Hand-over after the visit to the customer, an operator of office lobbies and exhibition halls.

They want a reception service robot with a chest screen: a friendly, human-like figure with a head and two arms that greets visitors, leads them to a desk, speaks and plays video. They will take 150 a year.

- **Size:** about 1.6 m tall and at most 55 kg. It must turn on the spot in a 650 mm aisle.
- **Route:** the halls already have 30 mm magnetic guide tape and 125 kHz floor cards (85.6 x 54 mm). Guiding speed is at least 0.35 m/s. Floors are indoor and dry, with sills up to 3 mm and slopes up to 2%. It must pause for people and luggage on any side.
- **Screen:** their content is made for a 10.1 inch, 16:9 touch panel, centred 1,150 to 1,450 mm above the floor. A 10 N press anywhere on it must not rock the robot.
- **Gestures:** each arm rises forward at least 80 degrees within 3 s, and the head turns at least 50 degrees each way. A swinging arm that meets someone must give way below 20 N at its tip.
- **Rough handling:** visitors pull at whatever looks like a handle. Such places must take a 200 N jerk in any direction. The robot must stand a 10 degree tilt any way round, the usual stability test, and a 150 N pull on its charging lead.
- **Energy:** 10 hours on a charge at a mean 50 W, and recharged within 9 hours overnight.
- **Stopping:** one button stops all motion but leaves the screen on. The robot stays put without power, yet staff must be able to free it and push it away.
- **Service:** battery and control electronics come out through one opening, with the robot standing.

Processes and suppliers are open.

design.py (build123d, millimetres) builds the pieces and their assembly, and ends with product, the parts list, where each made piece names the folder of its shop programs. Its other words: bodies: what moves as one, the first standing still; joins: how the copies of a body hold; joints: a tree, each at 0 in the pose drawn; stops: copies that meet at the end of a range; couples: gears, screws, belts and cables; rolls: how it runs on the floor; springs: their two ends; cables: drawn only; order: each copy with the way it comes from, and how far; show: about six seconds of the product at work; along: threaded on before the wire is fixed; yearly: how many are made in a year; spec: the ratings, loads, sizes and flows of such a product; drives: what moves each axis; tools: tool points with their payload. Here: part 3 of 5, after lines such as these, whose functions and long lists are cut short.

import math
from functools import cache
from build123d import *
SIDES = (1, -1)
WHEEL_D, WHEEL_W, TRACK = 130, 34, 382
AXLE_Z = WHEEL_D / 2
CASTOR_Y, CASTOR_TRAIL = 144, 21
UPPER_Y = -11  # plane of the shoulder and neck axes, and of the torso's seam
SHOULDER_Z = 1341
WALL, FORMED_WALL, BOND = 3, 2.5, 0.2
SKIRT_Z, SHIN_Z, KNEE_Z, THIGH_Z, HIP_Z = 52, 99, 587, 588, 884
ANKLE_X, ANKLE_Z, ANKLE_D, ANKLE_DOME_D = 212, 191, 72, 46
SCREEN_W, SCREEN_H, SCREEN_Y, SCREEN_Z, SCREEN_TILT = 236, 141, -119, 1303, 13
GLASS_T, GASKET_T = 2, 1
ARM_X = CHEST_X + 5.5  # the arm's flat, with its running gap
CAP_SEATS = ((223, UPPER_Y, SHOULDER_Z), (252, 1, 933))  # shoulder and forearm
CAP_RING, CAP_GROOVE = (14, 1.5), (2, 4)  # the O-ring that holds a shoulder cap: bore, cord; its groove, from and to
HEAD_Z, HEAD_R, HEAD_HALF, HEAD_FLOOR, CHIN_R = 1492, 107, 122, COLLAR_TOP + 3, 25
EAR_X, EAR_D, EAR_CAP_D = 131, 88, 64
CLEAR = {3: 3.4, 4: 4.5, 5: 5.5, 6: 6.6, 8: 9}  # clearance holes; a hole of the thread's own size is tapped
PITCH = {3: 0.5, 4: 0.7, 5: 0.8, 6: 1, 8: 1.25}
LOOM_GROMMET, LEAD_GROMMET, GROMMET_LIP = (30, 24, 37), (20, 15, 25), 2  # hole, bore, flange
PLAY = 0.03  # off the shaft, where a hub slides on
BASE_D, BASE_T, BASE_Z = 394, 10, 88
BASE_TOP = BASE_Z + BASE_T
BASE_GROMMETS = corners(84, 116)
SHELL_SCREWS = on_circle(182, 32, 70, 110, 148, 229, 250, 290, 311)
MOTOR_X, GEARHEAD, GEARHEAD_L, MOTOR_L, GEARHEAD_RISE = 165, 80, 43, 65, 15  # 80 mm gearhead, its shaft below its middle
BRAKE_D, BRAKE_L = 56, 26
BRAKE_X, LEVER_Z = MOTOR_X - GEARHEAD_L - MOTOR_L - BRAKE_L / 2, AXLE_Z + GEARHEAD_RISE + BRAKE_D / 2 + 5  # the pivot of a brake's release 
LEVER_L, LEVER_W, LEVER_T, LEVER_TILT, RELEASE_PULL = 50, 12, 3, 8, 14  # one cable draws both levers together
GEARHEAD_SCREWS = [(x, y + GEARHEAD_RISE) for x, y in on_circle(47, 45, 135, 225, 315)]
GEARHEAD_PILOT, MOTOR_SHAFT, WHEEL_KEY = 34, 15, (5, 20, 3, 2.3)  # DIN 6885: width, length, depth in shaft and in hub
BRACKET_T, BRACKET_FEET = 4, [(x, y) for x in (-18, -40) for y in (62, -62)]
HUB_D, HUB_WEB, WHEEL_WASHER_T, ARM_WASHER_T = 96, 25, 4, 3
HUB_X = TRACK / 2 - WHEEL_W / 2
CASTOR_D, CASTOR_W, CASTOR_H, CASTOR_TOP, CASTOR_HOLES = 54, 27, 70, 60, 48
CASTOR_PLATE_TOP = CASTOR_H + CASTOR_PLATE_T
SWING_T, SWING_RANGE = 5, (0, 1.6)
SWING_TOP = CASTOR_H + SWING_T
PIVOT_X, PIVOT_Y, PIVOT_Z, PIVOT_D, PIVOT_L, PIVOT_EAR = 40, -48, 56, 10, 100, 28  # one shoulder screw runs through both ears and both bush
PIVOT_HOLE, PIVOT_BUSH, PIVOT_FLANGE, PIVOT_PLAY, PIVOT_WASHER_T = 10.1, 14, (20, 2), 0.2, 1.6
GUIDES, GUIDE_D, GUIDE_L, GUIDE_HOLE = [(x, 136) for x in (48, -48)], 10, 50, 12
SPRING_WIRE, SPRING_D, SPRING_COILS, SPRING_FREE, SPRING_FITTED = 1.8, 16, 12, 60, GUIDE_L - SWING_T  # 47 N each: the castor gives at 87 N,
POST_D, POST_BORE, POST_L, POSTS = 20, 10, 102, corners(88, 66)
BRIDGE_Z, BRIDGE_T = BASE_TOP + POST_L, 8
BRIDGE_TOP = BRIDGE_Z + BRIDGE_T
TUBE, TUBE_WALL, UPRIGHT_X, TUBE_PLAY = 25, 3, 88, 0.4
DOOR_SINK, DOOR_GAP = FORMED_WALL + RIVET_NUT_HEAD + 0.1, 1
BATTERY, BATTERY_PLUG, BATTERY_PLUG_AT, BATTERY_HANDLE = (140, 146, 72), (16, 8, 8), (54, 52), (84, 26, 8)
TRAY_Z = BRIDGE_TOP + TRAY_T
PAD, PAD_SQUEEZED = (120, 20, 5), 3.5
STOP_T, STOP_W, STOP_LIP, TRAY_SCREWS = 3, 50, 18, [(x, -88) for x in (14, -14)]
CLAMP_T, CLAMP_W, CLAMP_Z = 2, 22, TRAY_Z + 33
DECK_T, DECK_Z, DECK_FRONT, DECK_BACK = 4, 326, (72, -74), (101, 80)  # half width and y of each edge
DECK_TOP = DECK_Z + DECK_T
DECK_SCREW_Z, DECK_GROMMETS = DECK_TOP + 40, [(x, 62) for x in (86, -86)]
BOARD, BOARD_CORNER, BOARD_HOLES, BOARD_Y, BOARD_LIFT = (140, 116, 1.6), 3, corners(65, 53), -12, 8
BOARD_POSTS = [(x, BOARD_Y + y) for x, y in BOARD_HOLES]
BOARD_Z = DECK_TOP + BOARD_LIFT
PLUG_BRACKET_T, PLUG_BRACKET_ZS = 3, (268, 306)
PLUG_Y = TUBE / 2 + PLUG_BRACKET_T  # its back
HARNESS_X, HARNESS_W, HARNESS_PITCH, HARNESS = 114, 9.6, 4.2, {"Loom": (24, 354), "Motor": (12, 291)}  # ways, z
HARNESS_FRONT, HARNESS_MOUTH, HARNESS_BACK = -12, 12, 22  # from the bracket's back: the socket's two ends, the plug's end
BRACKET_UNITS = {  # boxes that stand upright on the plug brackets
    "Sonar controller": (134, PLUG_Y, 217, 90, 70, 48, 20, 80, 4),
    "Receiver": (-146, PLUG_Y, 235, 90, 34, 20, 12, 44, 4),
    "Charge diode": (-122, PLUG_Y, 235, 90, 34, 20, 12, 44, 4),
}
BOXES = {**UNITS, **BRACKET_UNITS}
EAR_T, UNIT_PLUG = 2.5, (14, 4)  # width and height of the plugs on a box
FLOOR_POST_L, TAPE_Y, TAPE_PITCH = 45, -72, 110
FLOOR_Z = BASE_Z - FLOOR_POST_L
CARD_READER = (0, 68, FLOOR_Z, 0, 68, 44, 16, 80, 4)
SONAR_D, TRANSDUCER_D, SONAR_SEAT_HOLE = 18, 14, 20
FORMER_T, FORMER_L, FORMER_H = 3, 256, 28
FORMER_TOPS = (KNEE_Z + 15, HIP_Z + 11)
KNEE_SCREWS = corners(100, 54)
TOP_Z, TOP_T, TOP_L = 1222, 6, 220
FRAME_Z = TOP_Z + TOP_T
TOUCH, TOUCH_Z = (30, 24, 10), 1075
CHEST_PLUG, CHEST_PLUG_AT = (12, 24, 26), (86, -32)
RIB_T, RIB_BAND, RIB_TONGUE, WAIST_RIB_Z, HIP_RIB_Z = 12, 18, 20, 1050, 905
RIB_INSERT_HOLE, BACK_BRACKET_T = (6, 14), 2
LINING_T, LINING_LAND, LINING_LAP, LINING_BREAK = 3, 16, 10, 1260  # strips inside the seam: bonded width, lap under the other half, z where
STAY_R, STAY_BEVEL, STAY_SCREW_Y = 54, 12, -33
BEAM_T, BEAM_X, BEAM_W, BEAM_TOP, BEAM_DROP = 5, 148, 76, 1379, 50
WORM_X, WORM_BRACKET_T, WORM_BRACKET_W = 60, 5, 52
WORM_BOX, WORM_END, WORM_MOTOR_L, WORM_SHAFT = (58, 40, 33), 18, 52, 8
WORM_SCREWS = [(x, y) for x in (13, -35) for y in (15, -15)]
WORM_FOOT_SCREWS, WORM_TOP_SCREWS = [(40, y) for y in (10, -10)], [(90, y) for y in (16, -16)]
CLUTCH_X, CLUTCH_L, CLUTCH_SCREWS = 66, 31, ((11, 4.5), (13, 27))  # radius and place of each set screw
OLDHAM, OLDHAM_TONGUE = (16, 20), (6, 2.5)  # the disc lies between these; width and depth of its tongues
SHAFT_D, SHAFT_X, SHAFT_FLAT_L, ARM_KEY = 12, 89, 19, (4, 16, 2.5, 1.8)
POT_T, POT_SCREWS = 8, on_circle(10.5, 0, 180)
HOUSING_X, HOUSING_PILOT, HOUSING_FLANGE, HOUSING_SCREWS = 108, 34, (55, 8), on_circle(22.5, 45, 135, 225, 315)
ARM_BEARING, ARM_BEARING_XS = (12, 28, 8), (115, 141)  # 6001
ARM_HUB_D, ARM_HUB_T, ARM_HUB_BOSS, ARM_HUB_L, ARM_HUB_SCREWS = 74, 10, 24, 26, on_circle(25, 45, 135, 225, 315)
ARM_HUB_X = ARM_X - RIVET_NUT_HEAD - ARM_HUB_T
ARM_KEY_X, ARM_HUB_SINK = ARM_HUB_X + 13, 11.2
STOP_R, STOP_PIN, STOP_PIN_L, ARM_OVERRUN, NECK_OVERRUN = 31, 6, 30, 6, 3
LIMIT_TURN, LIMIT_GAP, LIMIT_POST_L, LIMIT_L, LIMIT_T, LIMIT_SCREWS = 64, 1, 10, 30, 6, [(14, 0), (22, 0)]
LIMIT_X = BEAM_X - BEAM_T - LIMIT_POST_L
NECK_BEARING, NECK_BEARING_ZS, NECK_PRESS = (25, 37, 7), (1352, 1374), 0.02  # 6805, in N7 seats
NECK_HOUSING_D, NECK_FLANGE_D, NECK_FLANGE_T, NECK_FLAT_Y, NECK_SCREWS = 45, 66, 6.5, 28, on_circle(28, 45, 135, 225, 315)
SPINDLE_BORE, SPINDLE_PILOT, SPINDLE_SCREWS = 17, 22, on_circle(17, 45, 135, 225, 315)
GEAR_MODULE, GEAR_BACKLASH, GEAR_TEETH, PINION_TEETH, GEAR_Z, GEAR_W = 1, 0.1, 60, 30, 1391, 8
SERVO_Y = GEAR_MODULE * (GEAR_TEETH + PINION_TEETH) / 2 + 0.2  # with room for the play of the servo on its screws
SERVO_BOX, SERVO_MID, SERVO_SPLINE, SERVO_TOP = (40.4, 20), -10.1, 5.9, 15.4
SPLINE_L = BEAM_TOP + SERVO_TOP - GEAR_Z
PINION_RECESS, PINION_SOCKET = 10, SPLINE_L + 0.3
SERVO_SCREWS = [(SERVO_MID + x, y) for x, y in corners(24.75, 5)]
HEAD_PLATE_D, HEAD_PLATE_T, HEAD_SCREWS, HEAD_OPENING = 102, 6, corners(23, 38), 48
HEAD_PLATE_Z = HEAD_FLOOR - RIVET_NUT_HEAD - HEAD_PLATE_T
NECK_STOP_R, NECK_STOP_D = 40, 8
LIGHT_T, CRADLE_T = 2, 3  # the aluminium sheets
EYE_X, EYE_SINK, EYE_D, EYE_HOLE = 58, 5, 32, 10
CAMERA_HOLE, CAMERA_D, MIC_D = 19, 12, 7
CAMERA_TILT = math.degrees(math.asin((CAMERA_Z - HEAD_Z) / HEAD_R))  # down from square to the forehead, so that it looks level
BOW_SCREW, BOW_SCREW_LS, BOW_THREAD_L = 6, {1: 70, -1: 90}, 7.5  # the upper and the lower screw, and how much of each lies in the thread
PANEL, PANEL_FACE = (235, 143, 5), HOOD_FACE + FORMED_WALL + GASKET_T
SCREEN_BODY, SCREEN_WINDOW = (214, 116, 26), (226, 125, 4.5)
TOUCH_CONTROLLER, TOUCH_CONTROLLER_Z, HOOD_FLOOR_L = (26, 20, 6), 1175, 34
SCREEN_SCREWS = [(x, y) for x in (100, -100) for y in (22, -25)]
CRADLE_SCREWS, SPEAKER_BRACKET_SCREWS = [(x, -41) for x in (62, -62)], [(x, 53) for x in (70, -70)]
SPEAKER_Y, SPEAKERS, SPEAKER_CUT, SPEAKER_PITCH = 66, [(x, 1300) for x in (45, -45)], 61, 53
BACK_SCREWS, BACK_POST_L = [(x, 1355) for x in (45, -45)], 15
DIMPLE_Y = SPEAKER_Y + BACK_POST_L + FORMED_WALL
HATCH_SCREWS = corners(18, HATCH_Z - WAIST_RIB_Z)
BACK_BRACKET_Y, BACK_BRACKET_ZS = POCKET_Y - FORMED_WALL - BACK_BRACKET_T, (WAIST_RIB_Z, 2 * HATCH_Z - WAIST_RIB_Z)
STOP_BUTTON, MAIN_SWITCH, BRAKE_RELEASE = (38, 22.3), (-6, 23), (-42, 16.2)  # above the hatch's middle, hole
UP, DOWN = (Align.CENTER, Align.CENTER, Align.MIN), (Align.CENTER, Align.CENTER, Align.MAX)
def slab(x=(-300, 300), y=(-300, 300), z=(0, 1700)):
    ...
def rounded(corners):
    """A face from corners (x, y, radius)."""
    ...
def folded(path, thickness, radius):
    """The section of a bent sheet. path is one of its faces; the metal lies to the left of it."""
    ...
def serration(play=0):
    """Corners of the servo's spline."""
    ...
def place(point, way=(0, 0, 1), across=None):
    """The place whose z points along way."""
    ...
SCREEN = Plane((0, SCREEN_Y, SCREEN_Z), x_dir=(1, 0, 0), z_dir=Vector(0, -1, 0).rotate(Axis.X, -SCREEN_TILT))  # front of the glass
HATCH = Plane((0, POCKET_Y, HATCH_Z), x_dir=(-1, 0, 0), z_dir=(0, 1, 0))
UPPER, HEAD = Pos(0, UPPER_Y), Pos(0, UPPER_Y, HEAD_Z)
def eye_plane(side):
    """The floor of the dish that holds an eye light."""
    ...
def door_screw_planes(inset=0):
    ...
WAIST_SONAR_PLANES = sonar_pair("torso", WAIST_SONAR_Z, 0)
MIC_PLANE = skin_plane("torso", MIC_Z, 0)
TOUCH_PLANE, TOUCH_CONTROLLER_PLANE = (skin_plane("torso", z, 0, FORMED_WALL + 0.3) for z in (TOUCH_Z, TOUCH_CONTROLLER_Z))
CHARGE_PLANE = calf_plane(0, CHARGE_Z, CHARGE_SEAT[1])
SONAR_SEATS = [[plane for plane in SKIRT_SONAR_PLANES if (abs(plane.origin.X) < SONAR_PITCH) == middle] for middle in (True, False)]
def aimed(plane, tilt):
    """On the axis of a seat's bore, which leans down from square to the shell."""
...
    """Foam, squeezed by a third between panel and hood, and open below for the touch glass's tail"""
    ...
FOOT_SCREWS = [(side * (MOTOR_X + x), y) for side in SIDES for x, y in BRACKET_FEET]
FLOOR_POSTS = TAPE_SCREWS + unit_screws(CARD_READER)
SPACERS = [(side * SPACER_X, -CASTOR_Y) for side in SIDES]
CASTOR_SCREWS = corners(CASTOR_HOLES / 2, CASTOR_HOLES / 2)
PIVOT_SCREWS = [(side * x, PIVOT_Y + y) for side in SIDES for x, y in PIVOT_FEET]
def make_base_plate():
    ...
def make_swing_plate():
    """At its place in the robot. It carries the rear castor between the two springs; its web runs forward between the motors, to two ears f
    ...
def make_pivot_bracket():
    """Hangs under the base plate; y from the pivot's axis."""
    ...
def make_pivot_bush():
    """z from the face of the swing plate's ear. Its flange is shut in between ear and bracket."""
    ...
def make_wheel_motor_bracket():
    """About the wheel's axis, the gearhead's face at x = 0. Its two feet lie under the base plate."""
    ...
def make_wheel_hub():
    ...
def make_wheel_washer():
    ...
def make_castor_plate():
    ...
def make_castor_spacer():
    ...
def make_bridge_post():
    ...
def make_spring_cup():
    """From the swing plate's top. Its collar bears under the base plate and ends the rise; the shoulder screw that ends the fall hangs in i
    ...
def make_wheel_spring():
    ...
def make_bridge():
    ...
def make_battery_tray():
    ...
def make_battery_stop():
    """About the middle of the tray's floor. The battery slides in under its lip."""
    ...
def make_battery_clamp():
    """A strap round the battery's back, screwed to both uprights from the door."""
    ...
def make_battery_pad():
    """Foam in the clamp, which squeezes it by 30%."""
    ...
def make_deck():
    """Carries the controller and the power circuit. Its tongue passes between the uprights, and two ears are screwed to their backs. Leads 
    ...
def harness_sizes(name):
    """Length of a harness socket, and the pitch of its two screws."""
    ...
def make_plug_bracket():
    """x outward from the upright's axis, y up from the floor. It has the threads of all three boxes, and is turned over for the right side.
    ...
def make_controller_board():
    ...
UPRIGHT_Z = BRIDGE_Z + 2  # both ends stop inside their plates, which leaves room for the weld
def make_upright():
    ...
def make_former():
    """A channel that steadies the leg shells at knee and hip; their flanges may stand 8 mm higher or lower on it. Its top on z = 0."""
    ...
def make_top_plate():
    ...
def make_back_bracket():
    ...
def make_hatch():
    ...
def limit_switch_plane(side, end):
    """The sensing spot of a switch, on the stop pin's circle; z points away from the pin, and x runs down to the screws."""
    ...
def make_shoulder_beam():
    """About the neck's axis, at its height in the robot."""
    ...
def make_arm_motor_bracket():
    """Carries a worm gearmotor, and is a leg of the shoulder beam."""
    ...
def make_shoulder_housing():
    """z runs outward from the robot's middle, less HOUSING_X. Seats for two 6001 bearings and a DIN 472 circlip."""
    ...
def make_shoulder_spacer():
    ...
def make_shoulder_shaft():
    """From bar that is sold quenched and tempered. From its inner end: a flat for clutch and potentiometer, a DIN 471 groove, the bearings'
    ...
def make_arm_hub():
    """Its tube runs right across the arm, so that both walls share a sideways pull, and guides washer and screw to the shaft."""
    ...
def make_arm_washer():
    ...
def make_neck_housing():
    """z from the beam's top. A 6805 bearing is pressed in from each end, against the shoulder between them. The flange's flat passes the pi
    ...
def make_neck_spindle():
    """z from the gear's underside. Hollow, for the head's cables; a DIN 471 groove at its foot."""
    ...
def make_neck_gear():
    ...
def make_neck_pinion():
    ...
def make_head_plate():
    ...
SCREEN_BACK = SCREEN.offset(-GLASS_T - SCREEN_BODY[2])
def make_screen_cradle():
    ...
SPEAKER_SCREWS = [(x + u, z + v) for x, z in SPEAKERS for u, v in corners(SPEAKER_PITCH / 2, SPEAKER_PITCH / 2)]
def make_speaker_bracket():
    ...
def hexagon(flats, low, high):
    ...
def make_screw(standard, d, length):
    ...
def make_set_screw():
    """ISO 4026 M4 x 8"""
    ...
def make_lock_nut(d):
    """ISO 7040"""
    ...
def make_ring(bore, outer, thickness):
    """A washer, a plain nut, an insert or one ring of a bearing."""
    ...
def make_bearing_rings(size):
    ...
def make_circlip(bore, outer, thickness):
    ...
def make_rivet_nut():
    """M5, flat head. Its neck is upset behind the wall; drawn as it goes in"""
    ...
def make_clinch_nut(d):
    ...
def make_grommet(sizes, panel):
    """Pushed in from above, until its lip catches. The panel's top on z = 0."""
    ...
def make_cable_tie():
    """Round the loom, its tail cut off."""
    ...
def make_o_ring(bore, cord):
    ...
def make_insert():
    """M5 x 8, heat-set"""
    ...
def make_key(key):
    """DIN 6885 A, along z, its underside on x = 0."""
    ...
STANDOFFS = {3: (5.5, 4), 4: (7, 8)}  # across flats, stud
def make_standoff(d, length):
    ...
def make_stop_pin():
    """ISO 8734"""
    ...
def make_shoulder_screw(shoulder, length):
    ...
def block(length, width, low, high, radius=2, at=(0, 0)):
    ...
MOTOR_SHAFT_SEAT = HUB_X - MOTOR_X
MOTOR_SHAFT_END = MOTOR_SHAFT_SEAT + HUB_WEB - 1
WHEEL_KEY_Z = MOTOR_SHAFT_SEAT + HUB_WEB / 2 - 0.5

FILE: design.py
LEVER_PIVOT = Pos(0, LEVER_Z - AXLE_Z, BRAKE_X - MOTOR_X)


def make_wheel_gearmotor():
    """Shaft along z from the mounting face, y up."""
    with BuildPart() as case:
        add(block(GEARHEAD, GEARHEAD, -GEARHEAD_L - 10, 0, 6, (0, GEARHEAD_RISE)))
        with Locations((0, GEARHEAD_RISE, -GEARHEAD_L)):
            Cylinder(GEARHEAD / 2 - 1, MOTOR_L, align=DOWN)
            Cylinder(BRAKE_D / 2, MOTOR_L + BRAKE_L, align=DOWN)
        with Locations(LEVER_PIVOT):  # the lug of the brake's release lever
            with Locations((0, -2)):
                Box(LEVER_W + 8, 12, 14)
            Box(LEVER_W + 0.4, 9, LEVER_T + 2, mode=Mode.SUBTRACT)
            Cylinder(1.55, LEVER_W + 8, rotation=(0, 90, 0), mode=Mode.SUBTRACT)
        Cylinder(GEARHEAD_PILOT / 2, 3, align=UP)
        Cylinder(9.05, 24, mode=Mode.SUBTRACT)
        with Locations(GEARHEAD_SCREWS):
            Hole(5 / 2, 12)
    return case.part


def make_brake_lever():
    """About its pivot, y up. Tilted away from the motor, it lifts the brake's armature off the disc."""
    with BuildPart() as lever:
        add(block(LEVER_W, LEVER_L + 10, -LEVER_T / 2, LEVER_T / 2, 3, (0, LEVER_L / 2 + 1)))
        Cylinder(1.5, LEVER_W + 8, rotation=(0, 90, 0))
        with Locations((0, LEVER_L)):
            Cylinder(1, LEVER_T, mode=Mode.SUBTRACT)
    return lever.part


def make_wheel_motor_shaft():
    d = MOTOR_SHAFT - PLAY
    with BuildPart() as shaft:
        add(turned((0, -11.9), (18, -11.9), (18, MOTOR_SHAFT_SEAT), (d, MOTOR_SHAFT_SEAT), (d, MOTOR_SHAFT_END, 0.5), (6, MOTOR_SHAFT_END), (6, MOTOR_SHAFT_END - 16), (0, MOTOR_SHAFT_END - 16)))
        add(Pos(MOTOR_SHAFT / 2 - WHEEL_KEY[2], 0, WHEEL_KEY_Z) * make_key(WHEEL_KEY), mode=Mode.SUBTRACT)
    return shaft.part


def make_tyre(bore, outer, width, edge):
    with BuildPart() as tyre:
        Cylinder(outer / 2, width, align=UP)
        fillet(tyre.edges().filter_by(GeomType.CIRCLE), edge)
        Hole(bore / 2)
    return tyre.part


CASTOR_AXLE = (0, -CASTOR_TRAIL, CASTOR_D / 2 - CASTOR_H)  # from the middle of the castor's top

def make_castor_top():
    with BuildPart() as top:
        add(block(CASTOR_TOP, CASTOR_TOP, -2, 0, 5))
        add(turned((0, -2), (37, -2), (30, -5.8), (8, -5.8), (8, -12.2), (12, -12.2), (9, -14), (0, -14)))  # ball race and king pin
        with GridLocations(CASTOR_HOLES, CASTOR_HOLES, 2, 2):
            Hole(CLEAR[6] / 2)
    return top.part


def make_castor_fork():
    _, y, z = CASTOR_AXLE
    half = CASTOR_W / 2 + 3
    with BuildPart() as fork:
        extrude(Plane.XZ * folded([(half, z - 9), (half, -10), (-half, -10), (-half, z - 9)], 2, 2), 40, both=True)
        extrude(Plane.YZ * rounded([(20, -9, 0), (-20, -9, 0), (y - 9, z - 8, 7), (y + 8, z - 8, 7), (20, -18, 0)]), 30, both=True, mode=Mode.INTERSECT)
        with Locations((0, 0, -10)):
            Cone(20, 18, 4, align=UP)
            Cylinder(4.1, 10, mode=Mode.SUBTRACT)
        with Locations(place(CASTOR_AXLE, (1, 0, 0))):
            Cylinder(3, 2 * half)
            for side in SIDES:  # bolt head and nut
                add(hexagon(10, *sorted((side * half, side * (half + 4)))))
    return fork.part


def make_castor_hub():
    w, rim = CASTOR_W, CASTOR_D - 14
    return turned((6.2, -0.8), (14, -0.8), (14, 2), (rim - 4, 2), (rim, 0), (rim, w), (rim - 4, w - 2), (14, w - 2), (14, w + 0.8), (6.2, w + 0.8))


def make_worm_gearmotor():
    """Shaft along z from the mounting face, the motor at -x."""
    length, width, high = WORM_BOX
    with BuildPart() as case:
        add(block(length, width, -high, 0, 3, (WORM_END - length / 2, 0)))
        with Locations(place((WORM_END - length, 0, -high / 2), (-1, 0, 0))):
            Cylinder(15.75, WORM_MOTOR_L, align=UP)
        Cylinder(6.5, 1, align=UP)
        Cylinder(WORM_SHAFT / 2 + 0.05, 40, mode=Mode.SUBTRACT)
        with Locations(WORM_SCREWS):
            Hole(4 / 2, 7)
    return case.part


def d_shaft(d, low, high):
    """A round bar with a flat 1 deep toward +x."""
    return turned((0, low), (d, low), (d, high), (0, high)) - slab((d / 2 - 1, d), (-d, d), (low, high))


def make_worm_shaft():
    with BuildPart() as shaft:
        add(d_shaft(WORM_SHAFT, 3, 15))
        add(turned((0, -19.9), (WORM_SHAFT, -19.9), (WORM_SHAFT, 3), (0, 3)))
    return shaft.part


def oldham_tongue(end, play=0):
    """The tongue on the motor's (0) or the arm's (1) side of the coupling's disc; they stand square to each other."""
    (width, depth), z = OLDHAM_TONGUE, OLDHAM[end]
    return slab((-20, 20), (-width / 2 - play, width / 2 + play), (z - depth, z + 1) if end == 0 else (z - 1, z + depth)).rotate(Axis.Z, 90 * end)


def make_slip_clutch():
    """The motor's hub with the friction plates that slip when the arm is forced, drawn as one piece"""
    with BuildPart() as clutch:
        add(turned((0, 0), (22, 0, 0.5), (22, 8), (36, 8, 0.5), (36, OLDHAM[0], 0.5), (0, OLDHAM[0])))
        add([d_shaft(WORM_SHAFT + 0.04, 0, 10), oldham_tongue(0, 0.02)], mode=Mode.SUBTRACT)
        with Locations(place((0, 0, CLUTCH_SCREWS[0][1]), (1, 0, 0))):
            Cylinder(4 / 2, 20, align=UP, mode=Mode.SUBTRACT)
    return clutch.part


def make_coupling_disc():
    """Slides both ways, which takes up 1.5 mm and 1 degree between the motor's shaft and the shoulder's."""
    with BuildPart() as disc:
        add([oldham_tongue(0), oldham_tongue(1)])
        add(turned((0, OLDHAM[0] + 0.1), (30, OLDHAM[0] + 0.1), (30, OLDHAM[1] - 0.1), (0, OLDHAM[1] - 0.1)))
        Cylinder(13, OLDHAM[1] + OLDHAM_TONGUE[1] - 0.1, align=UP, mode=Mode.INTERSECT)
    return disc.part


def make_coupling_hub():
    with BuildPart() as hub:
        add(turned((0, OLDHAM[1]), (26, OLDHAM[1], 0.5), (26, CLUTCH_L, 0.5), (0, CLUTCH_L)))
        add([d_shaft(SHAFT_D, OLDHAM[1], CLUTCH_L), oldham_tongue(1, 0.02)], mode=Mode.SUBTRACT)
        with Locations(place((0, 0, CLUTCH_SCREWS[1][1]), (1, 0, 0))):
            Cylinder(4 / 2, 20, align=UP, mode=Mode.SUBTRACT)
    return hub.part


def make_potentiometer():
    with BuildPart() as body:
        add(make_ring(15.2, 34, POT_T))
        with Locations(POT_SCREWS):
            Hole(3.2 / 2)
    return body.part


def make_potentiometer_rotor():
    return turned((0, 0), (15, 0), (15, POT_T - 0.5), (0, POT_T - 0.5)) - d_shaft(SHAFT_D, 0, POT_T)


def make_limit_switch():
    """It senses through its face on z = 0, about the origin."""
    with BuildPart() as switch:
        add(block(LIMIT_L, 8, 0, LIMIT_T, 1, (LIMIT_L / 2 - 4, 0)))
        with Locations(LIMIT_SCREWS):
            Hole(3.2 / 2)
    return switch.part


def make_servo():
    """Standard size; the underside of its ears on z = 0."""
    with BuildPart() as case:
        add(block(*SERVO_BOX, -26.7, 10, 1, (SERVO_MID, 0)))
        add(block(54.5, SERVO_BOX[1], 0, 2.5, 1.6, (SERVO_MID, 0)))
        Cylinder(6.5, 11.6, align=UP)
        with Locations((0, 0, 11.6)):
            Hole(SERVO_SPLINE / 2 + 0.1, 4)
        with Locations(SERVO_SCREWS):
            Hole(3.6 / 2)
    return case.part


def make_servo_spline():
    with BuildPart() as shaft:
        with BuildSketch(Plane.XY.offset(SERVO_TOP)):
            Polygon(*serration(), align=None)
        extrude(amount=-SPLINE_L)
        with Locations((0, 0, SERVO_TOP - SPLINE_L)):
            Cylinder(SERVO_SPLINE / 2 + 0.05, 4.3, align=DOWN)
        with Locations((0, 0, SERVO_TOP)):
            Hole(3 / 2, 6)
    return shaft.part


def make_box_unit(sizes):
    """A closed box with an ear at each end. Its keyed plugs are drawn mated, as one row"""
    length, width, high, pitch, screw = sizes[4:]
    with BuildPart() as unit:
        add(block(length, width, 0, high - UNIT_PLUG[1]))
        add(block(length - 4, UNIT_PLUG[0], 0, high, 1))
        add(block(pitch + 10, min(width, 24), 0, EAR_T))
        with GridLocations(pitch, 0, 2, 1):
            Hole(CLEAR[screw] / 2)
    return unit.part


def harness_nose(name, play=0):
    """What goes into a socket; its cut corner keys it."""
    x, y = harness_sizes(name)[0] / 2 - 1 + play, HARNESS_W / 2 - 1 + play
    return extrude(Pos(0, 0, EAR_T) * rounded([(x, y, 0), (-x, y, 0), (-x, -y, 0), (x - 2, -y, 0), (x, 2 - y, 0)]), HARNESS_MOUTH - EAR_T, mode=Mode.PRIVATE)


def harness_socket(name):
    """Along x; its ears bear on z = 0."""
    length, pitch = harness_sizes(name)
    with BuildPart() as socket:
        add(block(length, HARNESS_W, HARNESS_FRONT, HARNESS_MOUTH, 1))
        add(block(pitch + 10, HARNESS_W + 2, 0, EAR_T))
        add(harness_nose(name, 0.05), mode=Mode.SUBTRACT)
        with GridLocations(pitch, 0, 2, 1):
            Hole(CLEAR[4] / 2)
    return socket.part


def harness_plug(name):
    """With the thumb pad of its latch; the latch's hook is left out"""
    with BuildPart() as plug:
        add(harness_nose(name))
        add(block(harness_sizes(name)[0], HARNESS_W, HARNESS_MOUTH, HARNESS_BACK, 1))
        add(block(8, HARNESS_W + 4, HARNESS_MOUTH + 2, HARNESS_BACK, 1, (0, 1)))
    return plug.part


def make_loom_socket():
    return harness_socket("Loom")


def make_loom_plug():
    return harness_plug("Loom")


def make_motor_socket():
    return harness_socket("Motor")


def make_motor_plug():
    return harness_plug("Motor")


def make_battery():
    """The plugs for load and charge are drawn mated, as part of the pack"""
    with BuildPart() as pack:
        add(block(*BATTERY[:2], 0, BATTERY[2], 5))
        fillet(pack.faces().filter_by(Plane.XY).edges(), 4)
        with Locations([(side * BATTERY_PLUG_AT[0], BATTERY[1] / 2, BATTERY_PLUG_AT[1]) for side in SIDES]):
            Box(*BATTERY_PLUG, align=(Align.CENTER, Align.MIN, Align.CENTER))
        width, reach, bar = BATTERY_HANDLE
        with BuildSketch(Plane((0, BATTERY[1] / 2, BATTERY_PLUG_AT[1]))):
            RectangleRounded(width, 2 * reach, 12)
            RectangleRounded(width - 10, 2 * reach - 10, 7, mode=Mode.SUBTRACT)
        extrude(amount=bar / 2, both=True)
    return pack.part


def make_touch_sensor():
    return block(*TOUCH[:2], -TOUCH[2], 0)


def make_touch_controller():
    return block(*TOUCH_CONTROLLER[:2], -TOUCH_CONTROLLER[2], 0)


def make_chest_plug():
    """Plug and socket are drawn mated"""
    return block(*CHEST_PLUG[:2], 0, CHEST_PLUG[2], 1)


def make_tape_sensor():
    with BuildPart() as bar:
        add(block(170, 30, 0, 18, 3))
        with Locations([(side * TAPE_PITCH / 2, 0, 18) for side in SIDES]):
            CounterBoreHole(CLEAR[4] / 2, 4.5, 18 - EAR_T)
    return bar.part


def make_touch_glass():
    return block(SCREEN_W, SCREEN_H, -GLASS_T, 0, 1.5)


def make_screen_computer():
    """z from the front of the touch glass."""
    with BuildPart() as screen:
        add(block(*PANEL[:2], -PANEL_FACE - PANEL[2], -PANEL_FACE, 1))
        add(block(*SCREEN_BODY[:2], -GLASS_T - SCREEN_BODY[2], -PANEL_FACE, 4))
        with Locations([Plane((x, y, -GLASS_T - SCREEN_BODY[2]), z_dir=(0, 0, -1)) for x, y in SCREEN_SCREWS]):
            Hole(4 / 2, 8)
    return screen.part


def make_speaker():
    """The back of its flange on z = 0."""
    with BuildPart() as speaker:
        add(block(66, 66, 0, 1, 8))
        add(turned((0, 0), (SPEAKER_CUT - 1.5, 0), (50, -19), (45, -19), (45, -33), (0, -33)))
        add(turned((0, 1), (54, 1), (20, -14), (0, -10)), mode=Mode.SUBTRACT)  # cone
        with GridLocations(SPEAKER_PITCH, SPEAKER_PITCH, 2, 2):
            Hole(3.6 / 2)
    return speaker.part


def make_sonar_head():
    return turned((0, -17), (SONAR_D - 0.1, -17, 1), (SONAR_D - 0.1, 0.3), (21, 0.3), (21, 1.8, 1), (0, 1.8))


def make_transducer():
    return turned((0, -9), (TRANSDUCER_D, -9), (TRANSDUCER_D, 1, 0.4), (0, 1))


def make_camera():
    return dome(CAMERA_D, 8, 3, CAMERA_D - 2, 14)


def make_microphone():
    return dome(10, 1, 2.5, MIC_D - 0.1, 7)


def make_eye_light():
    with BuildPart() as light:
        Cylinder(EYE_D / 2, 1.6, align=UP)
        with Locations((0, 0, 1.6)):
            with PolarLocations(EYE_D / 2 - 4, 8):
                Box(4, 4, 1.6, align=UP)
    return light.part


def make_stop_button():
    return turned((0, -13), (22, -13), (22, 0), (29.5, 0), (29.5, 9, 1), (18.2, 9), (18.2, -1), (0, -1))


def make_stop_contacts():
    return block(20, 38, -47, -13, 1)


def make_stop_mushroom():
    with BuildPart() as head:
        add(turned((0, 4), (18, 4), (18, 14), (30, 14, 0.5), (30, 27), (0, 27)))
        fillet(head.edges().filter_by(GeomType.CIRCLE).group_by(Axis.Z)[-1], 7)
    return head.part


def make_main_switch():
    r, latch = MAIN_SWITCH[1] / 2 - 0.15, -LIGHT_T - 0.1
    with BuildPart() as switch:
        add(turned((0, -17), (2 * r, -17, 1), (2 * r, 0), (26, 0), (26, 2.2, 0.8), (19, 2.2), (18, 4.5), (0, 4.5)))
        with BuildSketch(Plane.XZ):  # two sprung barbs
            Polygon((r - 1, -14), (r - 0.2, -14), (r - 0.2, latch - 4), (r + 0.6, latch), (r - 1, latch), align=None)
            mirror(about=Plane.YZ)
        with GridLocations(2 * r, 0, 2, 1), Locations((0, 0, -0.5)):
            Box(5, 6, 12.5, align=DOWN, mode=Mode.SUBTRACT)
        extrude(amount=2, both=True)
        with Locations((0, 3.5, -17), (0, -3.5, -17)):
            Box(6.3, 0.8, 8, align=DOWN)
    return switch.part


RELEASE_L, RELEASE_STEM = 26, 21  # the barrel and the knob's stem, behind the panel's face


def make_brake_release():
    """The barrel of the pull knob; the cable's sheath clips into its end."""
    return turned((2, -RELEASE_L), (10, -RELEASE_L, 0.5), (10, -12), (16, -12, 0.5), (16, 0), (21, 0), (21, 2.5, 0.8), (6.1, 2.5), (6.1, -RELEASE_STEM - 1), (2, -RELEASE_STEM - 1))


def make_brake_release_knob():
    with BuildPart() as knob:
        add(turned((0, -RELEASE_STEM), (6, -RELEASE_STEM), (6, 2.5), (11, 2.5), (11, 12), (24, 16), (24, 23), (0, 23)))
        fillet(knob.edges().filter_by(GeomType.CIRCLE).group_by(Axis.Z)[-1], 3)
    return knob.part


def make_charge_socket():
    """GX16; its flange bears behind the panel, on z = 0."""
    with BuildPart() as socket:
        add(turned((0, -7.5), (16, -7.5), (16, -2.5), (19, -2.5), (19, 0), (16, 0), (16, 11.5), (13.2, 11.5), (13.2, 2), (0, 2)))
        with PolarLocations(3.8, 3):
            Cylinder(1, 20)
    return socket.part


def make_socket_nut():
    with BuildPart() as nut:
        add(hexagon(18, 0, 2))
        Hole(16 / 2)
    return nut.part


# ---------------------------------------------------------------- assembly
UPWARD, DOWNWARD, FORWARD, BACKWARD = (0, 0, 1), (0, 0, -1), (0, -1, 0), (0, 1, 0)


def level(z, spots, way=UPWARD):
    """Places on a level face."""
    return [place((x, y, z), way, (1, 0, 0)) for x, y in spots]


def upright(y, spots, way=BACKWARD):
    """Places (x, z) on a face that looks back or forward."""
    return [place((x, y, z), way, (1, 0, 0)) for x, z in spots]


def pair(plane, x, spots=((0, 0),)):
    """Places on a left and a right plane."""
    return [plane(side, x).location * Pos(*spot) for side in SIDES for spot in spots]


def outward(x, y, z):
    return [place((side * x, y, z), (side, 0, 0)) for side in SIDES]


def seat(unit):
    """On a plug bracket, on top of the deck, or hanging."""
    if unit in BRACKET_UNITS.values():
        return place(unit[:3], BACKWARD, UPWARD)
    return place(unit[:3], UPWARD if unit[2] == DECK_TOP else DOWNWARD, Vector(1, 0, 0).rotate(Axis.Z, unit[3]))


def unit_screw_places(unit):
    return [seat(unit) * Pos(side * unit[7] / 2, 0, EAR_T) for side in SIDES]


def harness_seats(name):
    return [place((side * HARNESS_X, PLUG_Y, HARNESS[name][1]), BACKWARD, (0, 0, side)) for side in SIDES]


def pivot_plane(side, x):
    return Plane((side * x, PIVOT_Y, PIVOT_Z), z_dir=(side, 0, 0))


def arm_rivet_nut_places():
    return [spot * Rot(180, 0, 0) for spot in pair(shoulder_plane, ARM_X, ARM_HUB_SCREWS)]


CASTORS = [Pos(0, -CASTOR_Y, CASTOR_H), Pos(0, CASTOR_Y, CASTOR_H) * Rot(0, 0, 180)]
CASTOR_WHEEL = place(CASTOR_AXLE, (1, 0, 0)) * Pos(0, 0, -CASTOR_W / 2)
HALF_TURNS = [Rot(0, 0, 0), Rot(0, 0, 180)]
PLUG_BRACKETS = [place((side * UPRIGHT_X, PLUG_Y if side > 0 else TUBE / 2, 0), (0, -side, 0), (side, 0, 0)) for side in SIDES]
SERVO, PINION_SEAT = UPPER * Pos(0, SERVO_Y, BEAM_TOP), GEAR_Z + PINION_SOCKET - BEAM_TOP
LIMITS = [UPPER * limit_switch_plane(side, end).location for side in SIDES for end in SIDES]
LOOM_SEATS = [*FORMER_TOPS, FRAME_Z]
ARM_CLIP_X = ARM_BEARING_XS[1] + ARM_BEARING[2] + 0.15
CAMERA_AXIS = aimed(camera_plane(), CAMERA_TILT)
RIB_SCREWS = [[(side * UPRIGHT_X, z) for side in SIDES] for z in (HIP_RIB_Z, *BACK_BRACKET_ZS)]
HATCH_FACE = HATCH.offset(LIGHT_T).location

if __name__ == "__main__":
    cap, button = (lambda d, length, standard=standard: make_screw(standard, d, length) for standard in ("ISO4762", "ISO7380"))
    arm_inner, arm_outer = make_bearing_rings(ARM_BEARING)
    neck_inner, neck_outer = make_bearing_rings(NECK_BEARING)
    rivet_nut, sonar_head, arm_cap = make_rivet_nut(), make_sonar_head(), make_arm_cap()
    assembly = Compound(children=[
        Pos(0, 0, BASE_Z) * make_base_plate(),  # Base plate-1
        *[turn * Pos(MOTOR_X, 0, AXLE_Z) * make_wheel_motor_bracket() for turn in HALF_TURNS],  # Wheel motor bracket
        *[spot * cap(6, 14) for spot in level(BASE_Z - BRACKET_T, FOOT_SCREWS, DOWNWARD)],  # Bracket screw, thread lock
        Pos(0, 0, 0) * make_swing_plate(),  # Swing plate-1
        *[Pos(0, PIVOT_Y) * turn * make_pivot_bracket() for turn in HALF_TURNS],  # Pivot bracket
        *[spot * cap(6, 14) for spot in level(BASE_Z - SWING_T, PIVOT_SCREWS, DOWNWARD)],  # Pivot bracket screw, thread lock
        *[spot * make_pivot_bush() for spot in pair(pivot_plane, PIVOT_X)],  # Pivot bush
        pivot_plane(1, -PIVOT_L / 2).location * make_shoulder_screw(PIVOT_D, PIVOT_L),  # Pivot screw-1
        pivot_plane(-1, PIVOT_L / 2).location * make_ring(8.4, 16, PIVOT_WASHER_T),  # Pivot washer-1
        pivot_plane(-1, PIVOT_L / 2 + PIVOT_WASHER_T).location * make_lock_nut(8),  # Pivot nut-1
        *[spot * make_wheel_gearmotor() for spot in pair(wheel_plane, MOTOR_X)],  # Wheel gearmotor
        *[spot * make_wheel_motor_shaft() for spot in pair(wheel_plane, MOTOR_X)],  # Wheel gearmotor shaft
        *[spot * LEVER_PIVOT * make_brake_lever() for spot in pair(wheel_plane, MOTOR_X)],  # Brake lever
        *[spot * button(5, 12) for spot in pair(wheel_plane, MOTOR_X + BRACKET_T, GEARHEAD_SCREWS)],  # Gearhead screw, thread lock
        *[spot * make_key(WHEEL_KEY) for spot in pair(wheel_plane, MOTOR_X + WHEEL_KEY_Z, [(MOTOR_SHAFT / 2 - WHEEL_KEY[2], 0)])],  # Wheel key
        *[spot * make_wheel_hub() for spot in pair(wheel_plane, HUB_X)],  # Wheel hub
        *[spot * make_tyre(HUB_D + 0.1, WHEEL_D, WHEEL_W, 9) for spot in pair(wheel_plane, HUB_X)],  # Tyre
        *[spot * make_wheel_washer() for spot in pair(wheel_plane, HUB_X + HUB_WEB)],  # Wheel washer
        *[spot * button(6, 16) for spot in pair(wheel_plane, HUB_X + HUB_WEB + WHEEL_WASHER_T)],  # Wheel screw, thread lock
        CASTORS[0] * make_castor_plate(),  # Castor plate-1
        *[spot * make_castor_top() for spot in CASTORS],  # Castor top
        *[spot * make_castor_fork() for spot in CASTORS],  # Castor fork
        *[spot * CASTOR_WHEEL * make_castor_hub() for spot in CASTORS],  # Castor hub
        *[spot * CASTOR_WHEEL * make_tyre(CASTOR_D - 14, CASTOR_D, CASTOR_W, 5) for spot in CASTORS],  # Castor tyre
        *[castor * spot * button(6, 10) for castor in CASTORS for spot in level(-2, CASTOR_SCREWS, DOWNWARD)],  # Castor screw, thread lock
        *[spot * make_castor_spacer() for spot in level(CASTOR_PLATE_TOP, SPACERS)],  # Castor spacer
        *[spot * cap(8, 30) for spot in level(BASE_TOP, SPACERS)],  # Spacer screw, thread lock
        *[spot * make_spring_cup() for spot in level(SWING_TOP, GUIDES)],  # Spring cup
        *[spot * make_circlip(22.9, 28.5, 1.2) for spot in level(BASE_TOP + 0.15, GUIDES)],  # Spring cup circlip
        *[spot * make_wheel_spring() for spot in level(SWING_TOP, GUIDES)],  # Wheel spring
        *[spot * make_shoulder_screw(GUIDE_D, GUIDE_L) for spot in level(SWING_TOP + SPRING_FITTED, GUIDES, DOWNWARD)],  # Guide screw, thread lock
        *[spot * make_grommet(LEAD_GROMMET, BASE_T) for spot in level(BASE_TOP, BASE_GROMMETS)],  # Base grommet
        *[spot * make_standoff(4, FLOOR_POST_L) for spot in level(BASE_Z, FLOOR_POSTS, DOWNWARD)],  # Floor sensor post
        place((0, TAPE_Y, FLOOR_Z), DOWNWARD, (1, 0, 0)) * make_tape_sensor(),  # Tape sensor-1
        seat(CARD_READER) * make_box_unit(CARD_READER),  # Card reader-1
        *[spot * button(4, 8) for spot in level(FLOOR_Z - EAR_T, FLOOR_POSTS, DOWNWARD)],  # Floor sensor screw
        *[spot * make_bridge_post() for spot in level(BASE_TOP, POSTS)],  # Bridge post
        *[spot * cap(8, 120) for spot in level(BRIDGE_TOP, POSTS)],  # Post screw, thread lock
        Pos(0, 0, BRIDGE_Z) * make_bridge(),  # Bridge-1
        *[Pos(side * UPRIGHT_X, 0, UPRIGHT_Z) * make_upright() for side in SIDES],  # Upright
        *[Pos(0, 0, z) * make_former() for z in FORMER_TOPS],  # Former
        Pos(0, 0, TOP_Z) * make_top_plate(),  # Top plate-1
        *[Pos(0, 0, z) * make_grommet(LOOM_GROMMET, FORMER_T) for z in LOOM_SEATS[:2]],  # Former grommet
        Pos(0, 0, FRAME_Z) * make_grommet(LOOM_GROMMET, TOP_T),  # Top grommet-1
        *[Pos(0, 0, z + GROMMET_LIP) * make_cable_tie() for z in LOOM_SEATS],  # Cable tie
        *[spot * make_plug_bracket() for spot in PLUG_BRACKETS],  # Plug bracket
        *[spot * button(5, 10) for spot in upright(PLUG_Y, [(side * UPRIGHT_X, z) for side in SIDES for z in PLUG_BRACKET_ZS])],  # Plug bracket screw, thread lock
        *[spot * make_loom_socket() for spot in harness_seats("Loom")],  # Loom socket
        *[spot * make_loom_plug() for spot in harness_seats("Loom")],  # Loom plug
        *[spot * make_motor_socket() for spot in harness_seats("Motor")],  # Motor socket
        *[spot * make_motor_plug() for spot in harness_seats("Motor")],  # Motor plug
        *[spot * Pos(end * harness_sizes(name)[1] / 2, 0, EAR_T) * button(4, 6) for name in HARNESS for spot in harness_seats(name) for end in SIDES],  # Socket screw, nylon patch
        Pos(0, 0, BRIDGE_TOP) * make_battery_tray(),  # Battery tray-1
        Pos(0, 0, TRAY_Z) * make_battery_stop(),  # Battery stop-1
        *[spot * cap(5, 12) for spot in level(TRAY_Z + STOP_T, TRAY_SCREWS)],  # Tray screw, thread lock
        Pos(0, 0, TRAY_Z) * make_battery(),  # Battery-1
        Pos(0, 0, CLAMP_Z) * make_battery_clamp(),  # Battery clamp-1
        place((0, BATTERY[1] / 2 + PAD_SQUEEZED, CLAMP_Z), FORWARD, (1, 0, 0)) * make_battery_pad(),  # Battery pad-1
        *[spot * cap(5, 10) for spot in upright(TUBE / 2 + CLAMP_T, [(side * UPRIGHT_X, CLAMP_Z) for side in SIDES])],  # Clamp screw, thread lock
        Pos(0, 0, DECK_Z) * make_deck(),  # Deck-1
        *[spot * make_grommet(LEAD_GROMMET, DECK_T) for spot in level(DECK_TOP, DECK_GROMMETS)],  # Deck grommet
        *[spot * cap(5, 10) for spot in upright(TUBE / 2 + DECK_T, [(side * UPRIGHT_X, DECK_SCREW_Z) for side in SIDES])],  # Deck screw, thread lock
        *[seat(BOXES[name]) * make_box_unit(BOXES[name]) for name in ("Left driver", "Right driver")],  # Wheel motor driver
        seat(BOXES["Main relay"]) * make_box_unit(BOXES["Main relay"]),  # Main relay-1
        seat(BOXES["Stop relay"]) * make_box_unit(BOXES["Stop relay"]),  # Stop relay-1
        seat(BOXES["Converter"]) * make_box_unit(BOXES["Converter"]),  # Converter-1
        seat(BOXES["Sonar controller"]) * make_box_unit(BOXES["Sonar controller"]),  # Sonar controller-1
        seat(BOXES["Terminal strip"]) * make_box_unit(BOXES["Terminal strip"]),  # Terminal strip-1
        seat(BOXES["Fuse box"]) * make_box_unit(BOXES["Fuse box"]),  # Fuse box-1
        seat(BOXES["Receiver"]) * make_box_unit(BOXES["Receiver"]),  # Remote receiver-1
        seat(BOXES["Charge diode"]) * make_box_unit(BOXES["Charge diode"]),  # Charge diode-1
        *[spot * button(4, 6) for box in BOXES.values() for spot in unit_screw_places(box)],  # Unit screw, nylon patch
        *[spot * make_standoff(3, BOARD_LIFT) for spot in level(DECK_TOP, BOARD_POSTS)],  # Board post
        Pos(0, BOARD_Y, BOARD_Z) * make_controller_board(),  # Controller board-1
        *[spot * button(3, 6) for spot in level(BOARD_Z + BOARD[2], BOARD_POSTS)],  # Board screw
        Pos(0, 0, 0) * make_shin_shell(),  # Shin shell-1
        *[spot * rivet_nut for spot in level(SHIN_Z, SHELL_SCREWS, DOWNWARD)],  # Shin rivet nut
        *[spot * button(5, 25) for spot in level(BASE_Z, SHELL_SCREWS, DOWNWARD)],  # Shin screw, thread lock
        *[plane.location * rivet_nut for plane in door_screw_planes(DOOR_SINK)],  # Door rivet nut
        Pos(0, 0, 0) * make_service_door(),  # Service door-1
        *[plane.location * button(5, 16) for plane in door_screw_planes()],  # Door screw
        CHARGE_PLANE.offset(-FORMED_WALL).location * make_charge_socket(),  # Charge socket-1
        CHARGE_PLANE.offset(0.05).location * make_socket_nut(),  # Charge socket nut-1
        *[turn * make_skirt_bead() for turn in HALF_TURNS],  # Skirt bead
        Pos(0, 0, 0) * make_skirt(),  # Skirt-1
        *[plane.location * make_middle_sonar_seat() for plane in SONAR_SEATS[0]],  # Middle sonar seat
        *[plane.location * make_corner_sonar_seat() for plane in SONAR_SEATS[1]],  # Corner sonar seat
        *[plane.location * make_transducer() for plane in SONAR_BEAMS],  # Skirt sonar
        *[spot * make_ankle_ring() for spot in outward(ANKLE_X, 0, ANKLE_Z)],  # Ankle ring
        *[spot * make_ankle_dome() for spot in outward(ANKLE_X + 3, 0, ANKLE_Z)],  # Ankle dome
        Pos(0, 0, 0) * make_thigh_shell(),  # Thigh shell-1
        *[spot * rivet_nut for spot in level(THIGH_Z, KNEE_SCREWS, DOWNWARD)],  # Knee rivet nut
        *[spot * make_ring(5.3, 15, 1) for spot in level(KNEE_Z - WALL, KNEE_SCREWS, DOWNWARD)],  # Knee washer
        *[spot * button(5, 20) for spot in level(KNEE_Z - WALL - 1, KNEE_SCREWS, DOWNWARD)],  # Knee screw, thread lock
        UPPER * make_shoulder_beam(),  # Shoulder beam-1
        *[UPPER * turn * make_arm_motor_bracket() for turn in HALF_TURNS],  # Arm motor bracket
        *[UPPER * turn * spot * button(5, 10) for turn in HALF_TURNS for spot in level(BEAM_TOP, WORM_TOP_SCREWS)],  # Beam screw, thread lock
        *[UPPER * turn * spot * cap(5, 12) for turn in HALF_TURNS for spot in level(TOP_Z, WORM_FOOT_SCREWS, DOWNWARD)],  # Top plate screw, thread lock

        *[spot * make_worm_gearmotor() for spot in pair(housing_plane, WORM_X)],  # Arm gearmotor
        *[spot * make_worm_shaft() for spot in pair(shoulder_plane, WORM_X)],  # Arm gearmotor shaft
        *[spot * button(4, 10) for spot in pair(housing_plane, WORM_X + WORM_BRACKET_T, WORM_SCREWS)],  # Arm gearmotor screw, thread lock
        *[spot * make_slip_clutch() for spot in pair(shoulder_plane, CLUTCH_X)],  # Slip clutch
        *[spot * make_coupling_disc() for spot in pair(shoulder_plane, CLUTCH_X)],  # Coupling disc
        *[spot * make_coupling_hub() for spot in pair(shoulder_plane, CLUTCH_X)],  # Coupling hub
        *[spot * place((r, 0, z), (1, 0, 0)) * make_set_screw() for spot in pair(shoulder_plane, CLUTCH_X) for r, z in CLUTCH_SCREWS],  # Clutch set screw, thread lock
        *[spot * make_shoulder_housing() for spot in pair(housing_plane, HOUSING_X)],  # Shoulder housing
        *[spot * button(4, 12) for spot in pair(housing_plane, BEAM_X, HOUSING_SCREWS)],  # Housing screw, thread lock
        *[spot * make_shoulder_shaft() for spot in pair(shoulder_plane, SHAFT_X)],  # Shoulder shaft
        *[spot * arm_inner for x in ARM_BEARING_XS for spot in pair(shoulder_plane, x)],  # Shoulder bearing inner
        *[spot * arm_outer for x in ARM_BEARING_XS for spot in pair(shoulder_plane, x)],  # Shoulder bearing outer
        *[spot * make_shoulder_spacer() for spot in pair(shoulder_plane, ARM_BEARING_XS[0] + ARM_BEARING[2])],  # Shoulder spacer
        *[spot * make_circlip(11.5, 15, 1) for spot in pair(shoulder_plane, ARM_BEARING_XS[0] - 1.15)],  # Shoulder shaft circlip
        *[spot * make_circlip(24.5, 29.4, 1.2) for spot in pair(housing_plane, ARM_CLIP_X)],  # Shoulder bore circlip
        *[spot * make_potentiometer() for spot in pair(housing_plane, HOUSING_X - POT_T)],  # Potentiometer
        *[spot * make_potentiometer_rotor() for spot in pair(shoulder_plane, HOUSING_X - POT_T)],  # Potentiometer rotor
        *[spot * Rot(180, 0, 0) * button(3, 12) for spot in pair(housing_plane, HOUSING_X - POT_T, POT_SCREWS)],  # Potentiometer screw
        *[spot * make_limit_switch() for spot in LIMITS],  # Limit switch
        *[switch * spot * make_standoff(3, LIMIT_POST_L) for switch in LIMITS for spot in level(-LIMIT_POST_L, LIMIT_SCREWS)],  # Limit switch post
        *[switch * spot * button(3, 10) for switch in LIMITS for spot in level(LIMIT_T, LIMIT_SCREWS)],  # Limit switch screw
        *[spot * make_key(ARM_KEY) for spot in pair(shoulder_plane, ARM_KEY_X, [(SHAFT_D / 2 - ARM_KEY[2], 0)])],  # Arm key
        *[spot * make_arm_hub() for spot in pair(shoulder_plane, ARM_HUB_X)],  # Arm hub
        *[spot * make_stop_pin() for spot in pair(shoulder_plane, LIMIT_X + LIMIT_GAP, [(STOP_R, 0)])],  # Arm stop pin
        *[spot * Rot(180, 0, 0) * make_screw("ISO10642", 5, 25) for spot in pair(shoulder_plane, ARM_HUB_X, ARM_HUB_SCREWS)],  # Arm hub screw, thread lock
        *[spot * rivet_nut for spot in arm_rivet_nut_places()],  # Arm rivet nut
        *[spot * make_arm_washer() for spot in pair(shoulder_plane, ARM_HUB_X + ARM_HUB_L)],  # Arm washer
        *[spot * cap(5, 12) for spot in pair(shoulder_plane, ARM_HUB_X + ARM_HUB_L + ARM_WASHER_T)],  # Arm screw, thread lock
        Pos(0, 0, 0) * make_left_arm(),  # Left arm-1
        Pos(0, 0, 0) * make_right_arm(),  # Right arm-1
        Pos(0, 0, 0) * make_left_upper_foot(),  # Left upper foot-1
        Pos(0, 0, 0) * make_left_lower_foot(),  # Left lower foot-1
        Pos(0, 0, 0) * make_right_upper_foot(),  # Right upper foot-1
        Pos(0, 0, 0) * make_right_lower_foot(),  # Right lower foot-1
        *[bow_plane(side).location * make_bowed_tube() for side in SIDES],  # Bowed tube
        *[on_side(foot_plane(end), side).location * make_tube_end() for side in SIDES for end in SIDES],  # Tube end
        Pos(0, 0, 0) * make_left_upper_sleeve(),  # Left upper sleeve-1
        Pos(0, 0, 0) * make_left_lower_sleeve(),  # Left lower sleeve-1
        Pos(0, 0, 0) * make_right_upper_sleeve(),  # Right upper sleeve-1
        Pos(0, 0, 0) * make_right_lower_sleeve(),  # Right lower sleeve-1
        *[on_side(bow_screw_plane(1), side).location * make_screw("ISO10642", BOW_SCREW, BOW_SCREW_LS[1]) for side in SIDES],  # Upper bow screw, nylon patch
        *[on_side(bow_screw_plane(-1), side).location * make_screw("ISO10642", BOW_SCREW, BOW_SCREW_LS[-1]) for side in SIDES],  # Lower bow screw, nylon patch
        *[spot * arm_cap for cap_seat in CAP_SEATS for spot in outward(*cap_seat)],  # Arm cap
        *[spot * make_o_ring(*CAP_RING) for spot in pair(shoulder_plane, CAP_SEATS[0][0] - sum(CAP_GROOVE) / 2)],  # Cap O-ring
        UPPER * Pos(0, 0, BEAM_TOP) * make_neck_housing(),  # Neck housing-1
        *[UPPER * spot * cap(4, 12) for spot in level(BEAM_TOP - BEAM_T, NECK_SCREWS, DOWNWARD)],  # Neck housing screw, thread lock
        *[UPPER * Pos(0, 0, z) * neck_inner for z in NECK_BEARING_ZS],  # Neck bearing inner
        *[UPPER * Pos(0, 0, z) * neck_outer for z in NECK_BEARING_ZS],  # Neck bearing outer
        UPPER * Pos(0, 0, NECK_BEARING_ZS[0] - 1.35) * make_circlip(23.9, 29.5, 1.2),  # Neck shaft circlip-1
        UPPER * Pos(0, 0, GEAR_Z) * make_neck_spindle(),  # Neck spindle-1
        UPPER * Pos(0, 0, GEAR_Z) * make_neck_gear(),  # Neck gear-1
        SERVO * make_servo(),  # Neck servo-1
        SERVO * make_servo_spline(),  # Neck servo output-1
        *[SERVO * spot * button(3, 8) for spot in level(2.5, SERVO_SCREWS)],  # Servo screw
        UPPER * Pos(0, SERVO_Y, GEAR_Z) * make_neck_pinion(),  # Neck pinion-1
        SERVO * Pos(0, 0, PINION_SEAT) * make_ring(3.2, 9, 0.8),  # Pinion washer-1
        SERVO * Pos(0, 0, PINION_SEAT + 0.8) * button(3, 6),  # Pinion screw, thread lock-1
        UPPER * Pos(0, 0, HEAD_PLATE_Z) * make_head_plate(),  # Head plate-1
        UPPER * place((0, -NECK_STOP_R, HEAD_PLATE_Z), DOWNWARD, (0, 1, 0)) * make_shoulder_screw(NECK_STOP_D, 40),  # Neck stop screw, thread lock-1
        *[UPPER * spot * cap(4, 25) for spot in level(HEAD_PLATE_Z + HEAD_PLATE_T, SPINDLE_SCREWS)],  # Spindle screw, thread lock
        HEAD * make_head_shell(),  # Head shell-1
        *[UPPER * spot * rivet_nut for spot in level(HEAD_FLOOR, HEAD_SCREWS, DOWNWARD)],  # Head rivet nut
        *[UPPER * spot * button(5, 20) for spot in level(HEAD_PLATE_Z, HEAD_SCREWS, DOWNWARD)],  # Head screw, thread lock
        *[HEAD * eye_plane(side).location * make_eye_light() for side in SIDES],  # Eye light
        HEAD * make_visor(),  # Visor-1
        HEAD * make_crown_trim(),  # Crown trim-1
        HEAD * camera_plane().location * make_camera_bezel(),  # Camera bezel-1
        HEAD * CAMERA_AXIS.offset(-3.5).location * make_camera(),  # Camera-1
        *[HEAD * spot * make_ear_ring() for spot in outward(EAR_X, 0, 0)],  # Ear ring
        *[HEAD * spot * make_ear_cap() for spot in outward(EAR_X, 0, 0)],  # Ear cap
        Pos(0, 0, 0) * make_screen_cradle(),  # Screen cradle-1
        Pos(0, 0, 0) * make_speaker_bracket(),  # Speaker bracket-1
        *[UPPER * spot * button(4, 8) for spot in level(BEAM_TOP + CRADLE_T, CRADLE_SCREWS) + level(BEAM_TOP + LIGHT_T, SPEAKER_BRACKET_SCREWS)],  # Cradle screw
        *[spot * make_clinch_nut(3) for spot in upright(SPEAKER_Y - LIGHT_T, SPEAKER_SCREWS, FORWARD)],  # Speaker clinch nut
        *[spot * make_clinch_nut(4) for spot in upright(SPEAKER_Y - LIGHT_T, BACK_SCREWS, FORWARD)],  # Post clinch nut
        *[spot * make_speaker() for spot in upright(SPEAKER_Y, SPEAKERS)],  # Speaker
        *[spot * button(3, 6) for spot in upright(SPEAKER_Y + 1, SPEAKER_SCREWS)],  # Speaker screw
        *[spot * make_standoff(4, BACK_POST_L) for spot in upright(SPEAKER_Y, BACK_SCREWS)],  # Back post
        Pos(0, 0, 0) * make_front_torso(),  # Front torso-1
        Pos(0, 0, HIP_RIB_Z - RIB_T / 2) * make_hip_rib(),  # Hip rib-1
        Pos(0, 0, WAIST_RIB_Z - RIB_T / 2) * make_waist_rib(),  # Waist rib-1
        *[spot * make_insert() for spot in upright(-TUBE / 2, RIB_SCREWS[0] + RIB_SCREWS[1])],  # Rib insert
        *[spot * button(5, 35) for spot in upright(TUBE / 2, RIB_SCREWS[0]) + upright(TUBE / 2 + BACK_BRACKET_T, RIB_SCREWS[1] + RIB_SCREWS[2])],  # Upright screw
        *[spot * make_lock_nut(5) for spot in upright(-TUBE / 2, RIB_SCREWS[2], FORWARD)],  # Upright nut
        *[Pos(0, 0, z) * make_back_bracket() for z in BACK_BRACKET_ZS],  # Back bracket
        *[spot * make_clinch_nut(4) for z in BACK_BRACKET_ZS for spot in upright(BACK_BRACKET_Y, [(side * HATCH_SCREWS[0][0], z) for side in SIDES], FORWARD)],  # Hatch clinch nut
        *[plane.location * sonar_head for plane in WAIST_SONAR_PLANES],  # Waist sonar
        MIC_PLANE.location * make_microphone(),  # Microphone-1
        TOUCH_PLANE.location * make_touch_sensor(),  # Touch sensor-1
        TOUCH_CONTROLLER_PLANE.location * make_touch_controller(),  # Touch controller-1
        Pos(*CHEST_PLUG_AT, WAIST_RIB_Z + RIB_T / 2) * make_chest_plug(),  # Chest plug-1
        Pos(0, 0, 0) * make_left_shoulder_stay(),  # Left shoulder stay-1
        Pos(0, 0, 0) * make_right_shoulder_stay(),  # Right shoulder stay-1
        *[spot * button(4, 8) for spot in outward(BEAM_X + LINING_T, UPPER_Y + STAY_SCREW_Y, SHOULDER_Z)],  # Stay screw
        Pos(0, 0, 0) * make_left_seam_strip(),  # Left seam strip-1
        Pos(0, 0, 0) * make_right_seam_strip(),  # Right seam strip-1
        SCREEN.location * make_touch_glass(),  # Touch glass-1
        SCREEN.location * make_screen_computer(),  # Screen computer-1
        SCREEN.offset(-PANEL_FACE).location * make_screen_gasket(),  # Screen gasket-1
        *[SCREEN_BACK.location * spot * cap(4, 8) for spot in level(-CRADLE_T, SCREEN_SCREWS, DOWNWARD)],  # Screen screw
        Pos(0, 0, 0) * make_rear_torso(),  # Rear torso-1
        *[spot * button(4, 10) for spot in upright(DIMPLE_Y, BACK_SCREWS) + [HATCH_FACE * Pos(*spot) for spot in HATCH_SCREWS]],  # Back screw
        HATCH.location * make_hatch(),  # Hatch-1
        HATCH_FACE * Pos(0, STOP_BUTTON[0]) * make_stop_button(),  # Emergency stop button-1
        HATCH_FACE * Pos(0, STOP_BUTTON[0]) * make_stop_mushroom(),  # Emergency stop head-1
        HATCH_FACE * Pos(0, STOP_BUTTON[0], -LIGHT_T - 6) * make_ring(22, 29, 6),  # Emergency stop nut-1
        HATCH_FACE * Pos(0, STOP_BUTTON[0]) * make_stop_contacts(),  # Emergency stop contacts-1
        HATCH_FACE * Pos(0, MAIN_SWITCH[0]) * make_main_switch(),  # Main switch-1
        HATCH_FACE * Pos(0, BRAKE_RELEASE[0]) * make_brake_release(),  # Brake release-1
        HATCH_FACE * Pos(0, BRAKE_RELEASE[0]) * make_brake_release_knob(),  # Brake release knob-1
        HATCH_FACE * Pos(0, BRAKE_RELEASE[0], -LIGHT_T - 2) * make_socket_nut(),  # Brake release nut-1
    ])


# ---------------------------------------------------------------- product
SILVER, BLUE, BLACK = "#dcdde0 paint", "#3f5fe0 plastic", "black plastic"
STEEL, SHEET, ALLOY = "mild steel S235", "aluminium 5052-H32", "aluminium 6061-T6"


def made(material, finish, *names):
    return {name: {"folder": name.lower().replace(" ", "_"), "material": material, "finish": finish} for name in names}


def standard(bought, *names):
    return {name: {"bought": bought} for name in names}


def unit(bought, material, finish, grams, *threads):
    return {"bought": bought, "material": material, "finish": finish, "grams": grams, **({"threads": list(threads)} if threads else {})}


def thread(d, start, end, male=False, pitch=None):
    return {"male": male, "d": d, "pitch": pitch or PITCH[d], "from": list(start), "to": list(end)}


def standoff(d, length, grams):
    flats, stud = STANDOFFS[d]
    return unit(f"brass standoff M{d} x {length}, male-female, hexagon {flats}", "brass", "brass", grams,
                thread(d, (0, 0, 0), (0, 0, -stud), True), thread(d, (0, 0, length), (0, 0, length - min(2 * d, length - 2))))


def grommet(sizes, panel, grams):
    return {**unit(f"rubber grommet for a {sizes[0]} mm hole, {sizes[0]} x {sizes[1]}, {panel} mm panel", "rubber", "black rubber", grams), "flexible": True}


def each(name, count, half=0):
    """The first so many copies of a piece, or the next so many."""
    return [f"{name}-{half * count + n + 1}" for n in range(count)]


def put(copies, way, travel=40):
    return {"put": [copies] if isinstance(copies, str) else copies, "from": list(way), "travel": travel}


def group(name, first, *steps):
    return {"group": name, "steps": [{"put": [first] if isinstance(first, str) else first}, *steps]}


def bow_screws(half):
    return [f"{where} bow screw, nylon patch-{half + 1}" for where in ("Upper", "Lower")]


def bearing(name, n):
    return [f"{name} bearing inner-{n}", f"{name} bearing outer-{n}"]


WHEEL_MOTOR = "brushless gear motor 24 V 60 W, 3000 rpm, Hall encoder, 80 mm gearhead 50:1, spring-applied brake 24 V 0.1 N m with release lever and release switch"
ARM_MOTOR = "worm gear motor 58 x 40, 24 V, 7 rpm, 7 N m, self-locking, with suppression capacitors"
NECK_SERVO = "digital servo, standard size, 270 deg, 2 N m, with potentiometer"
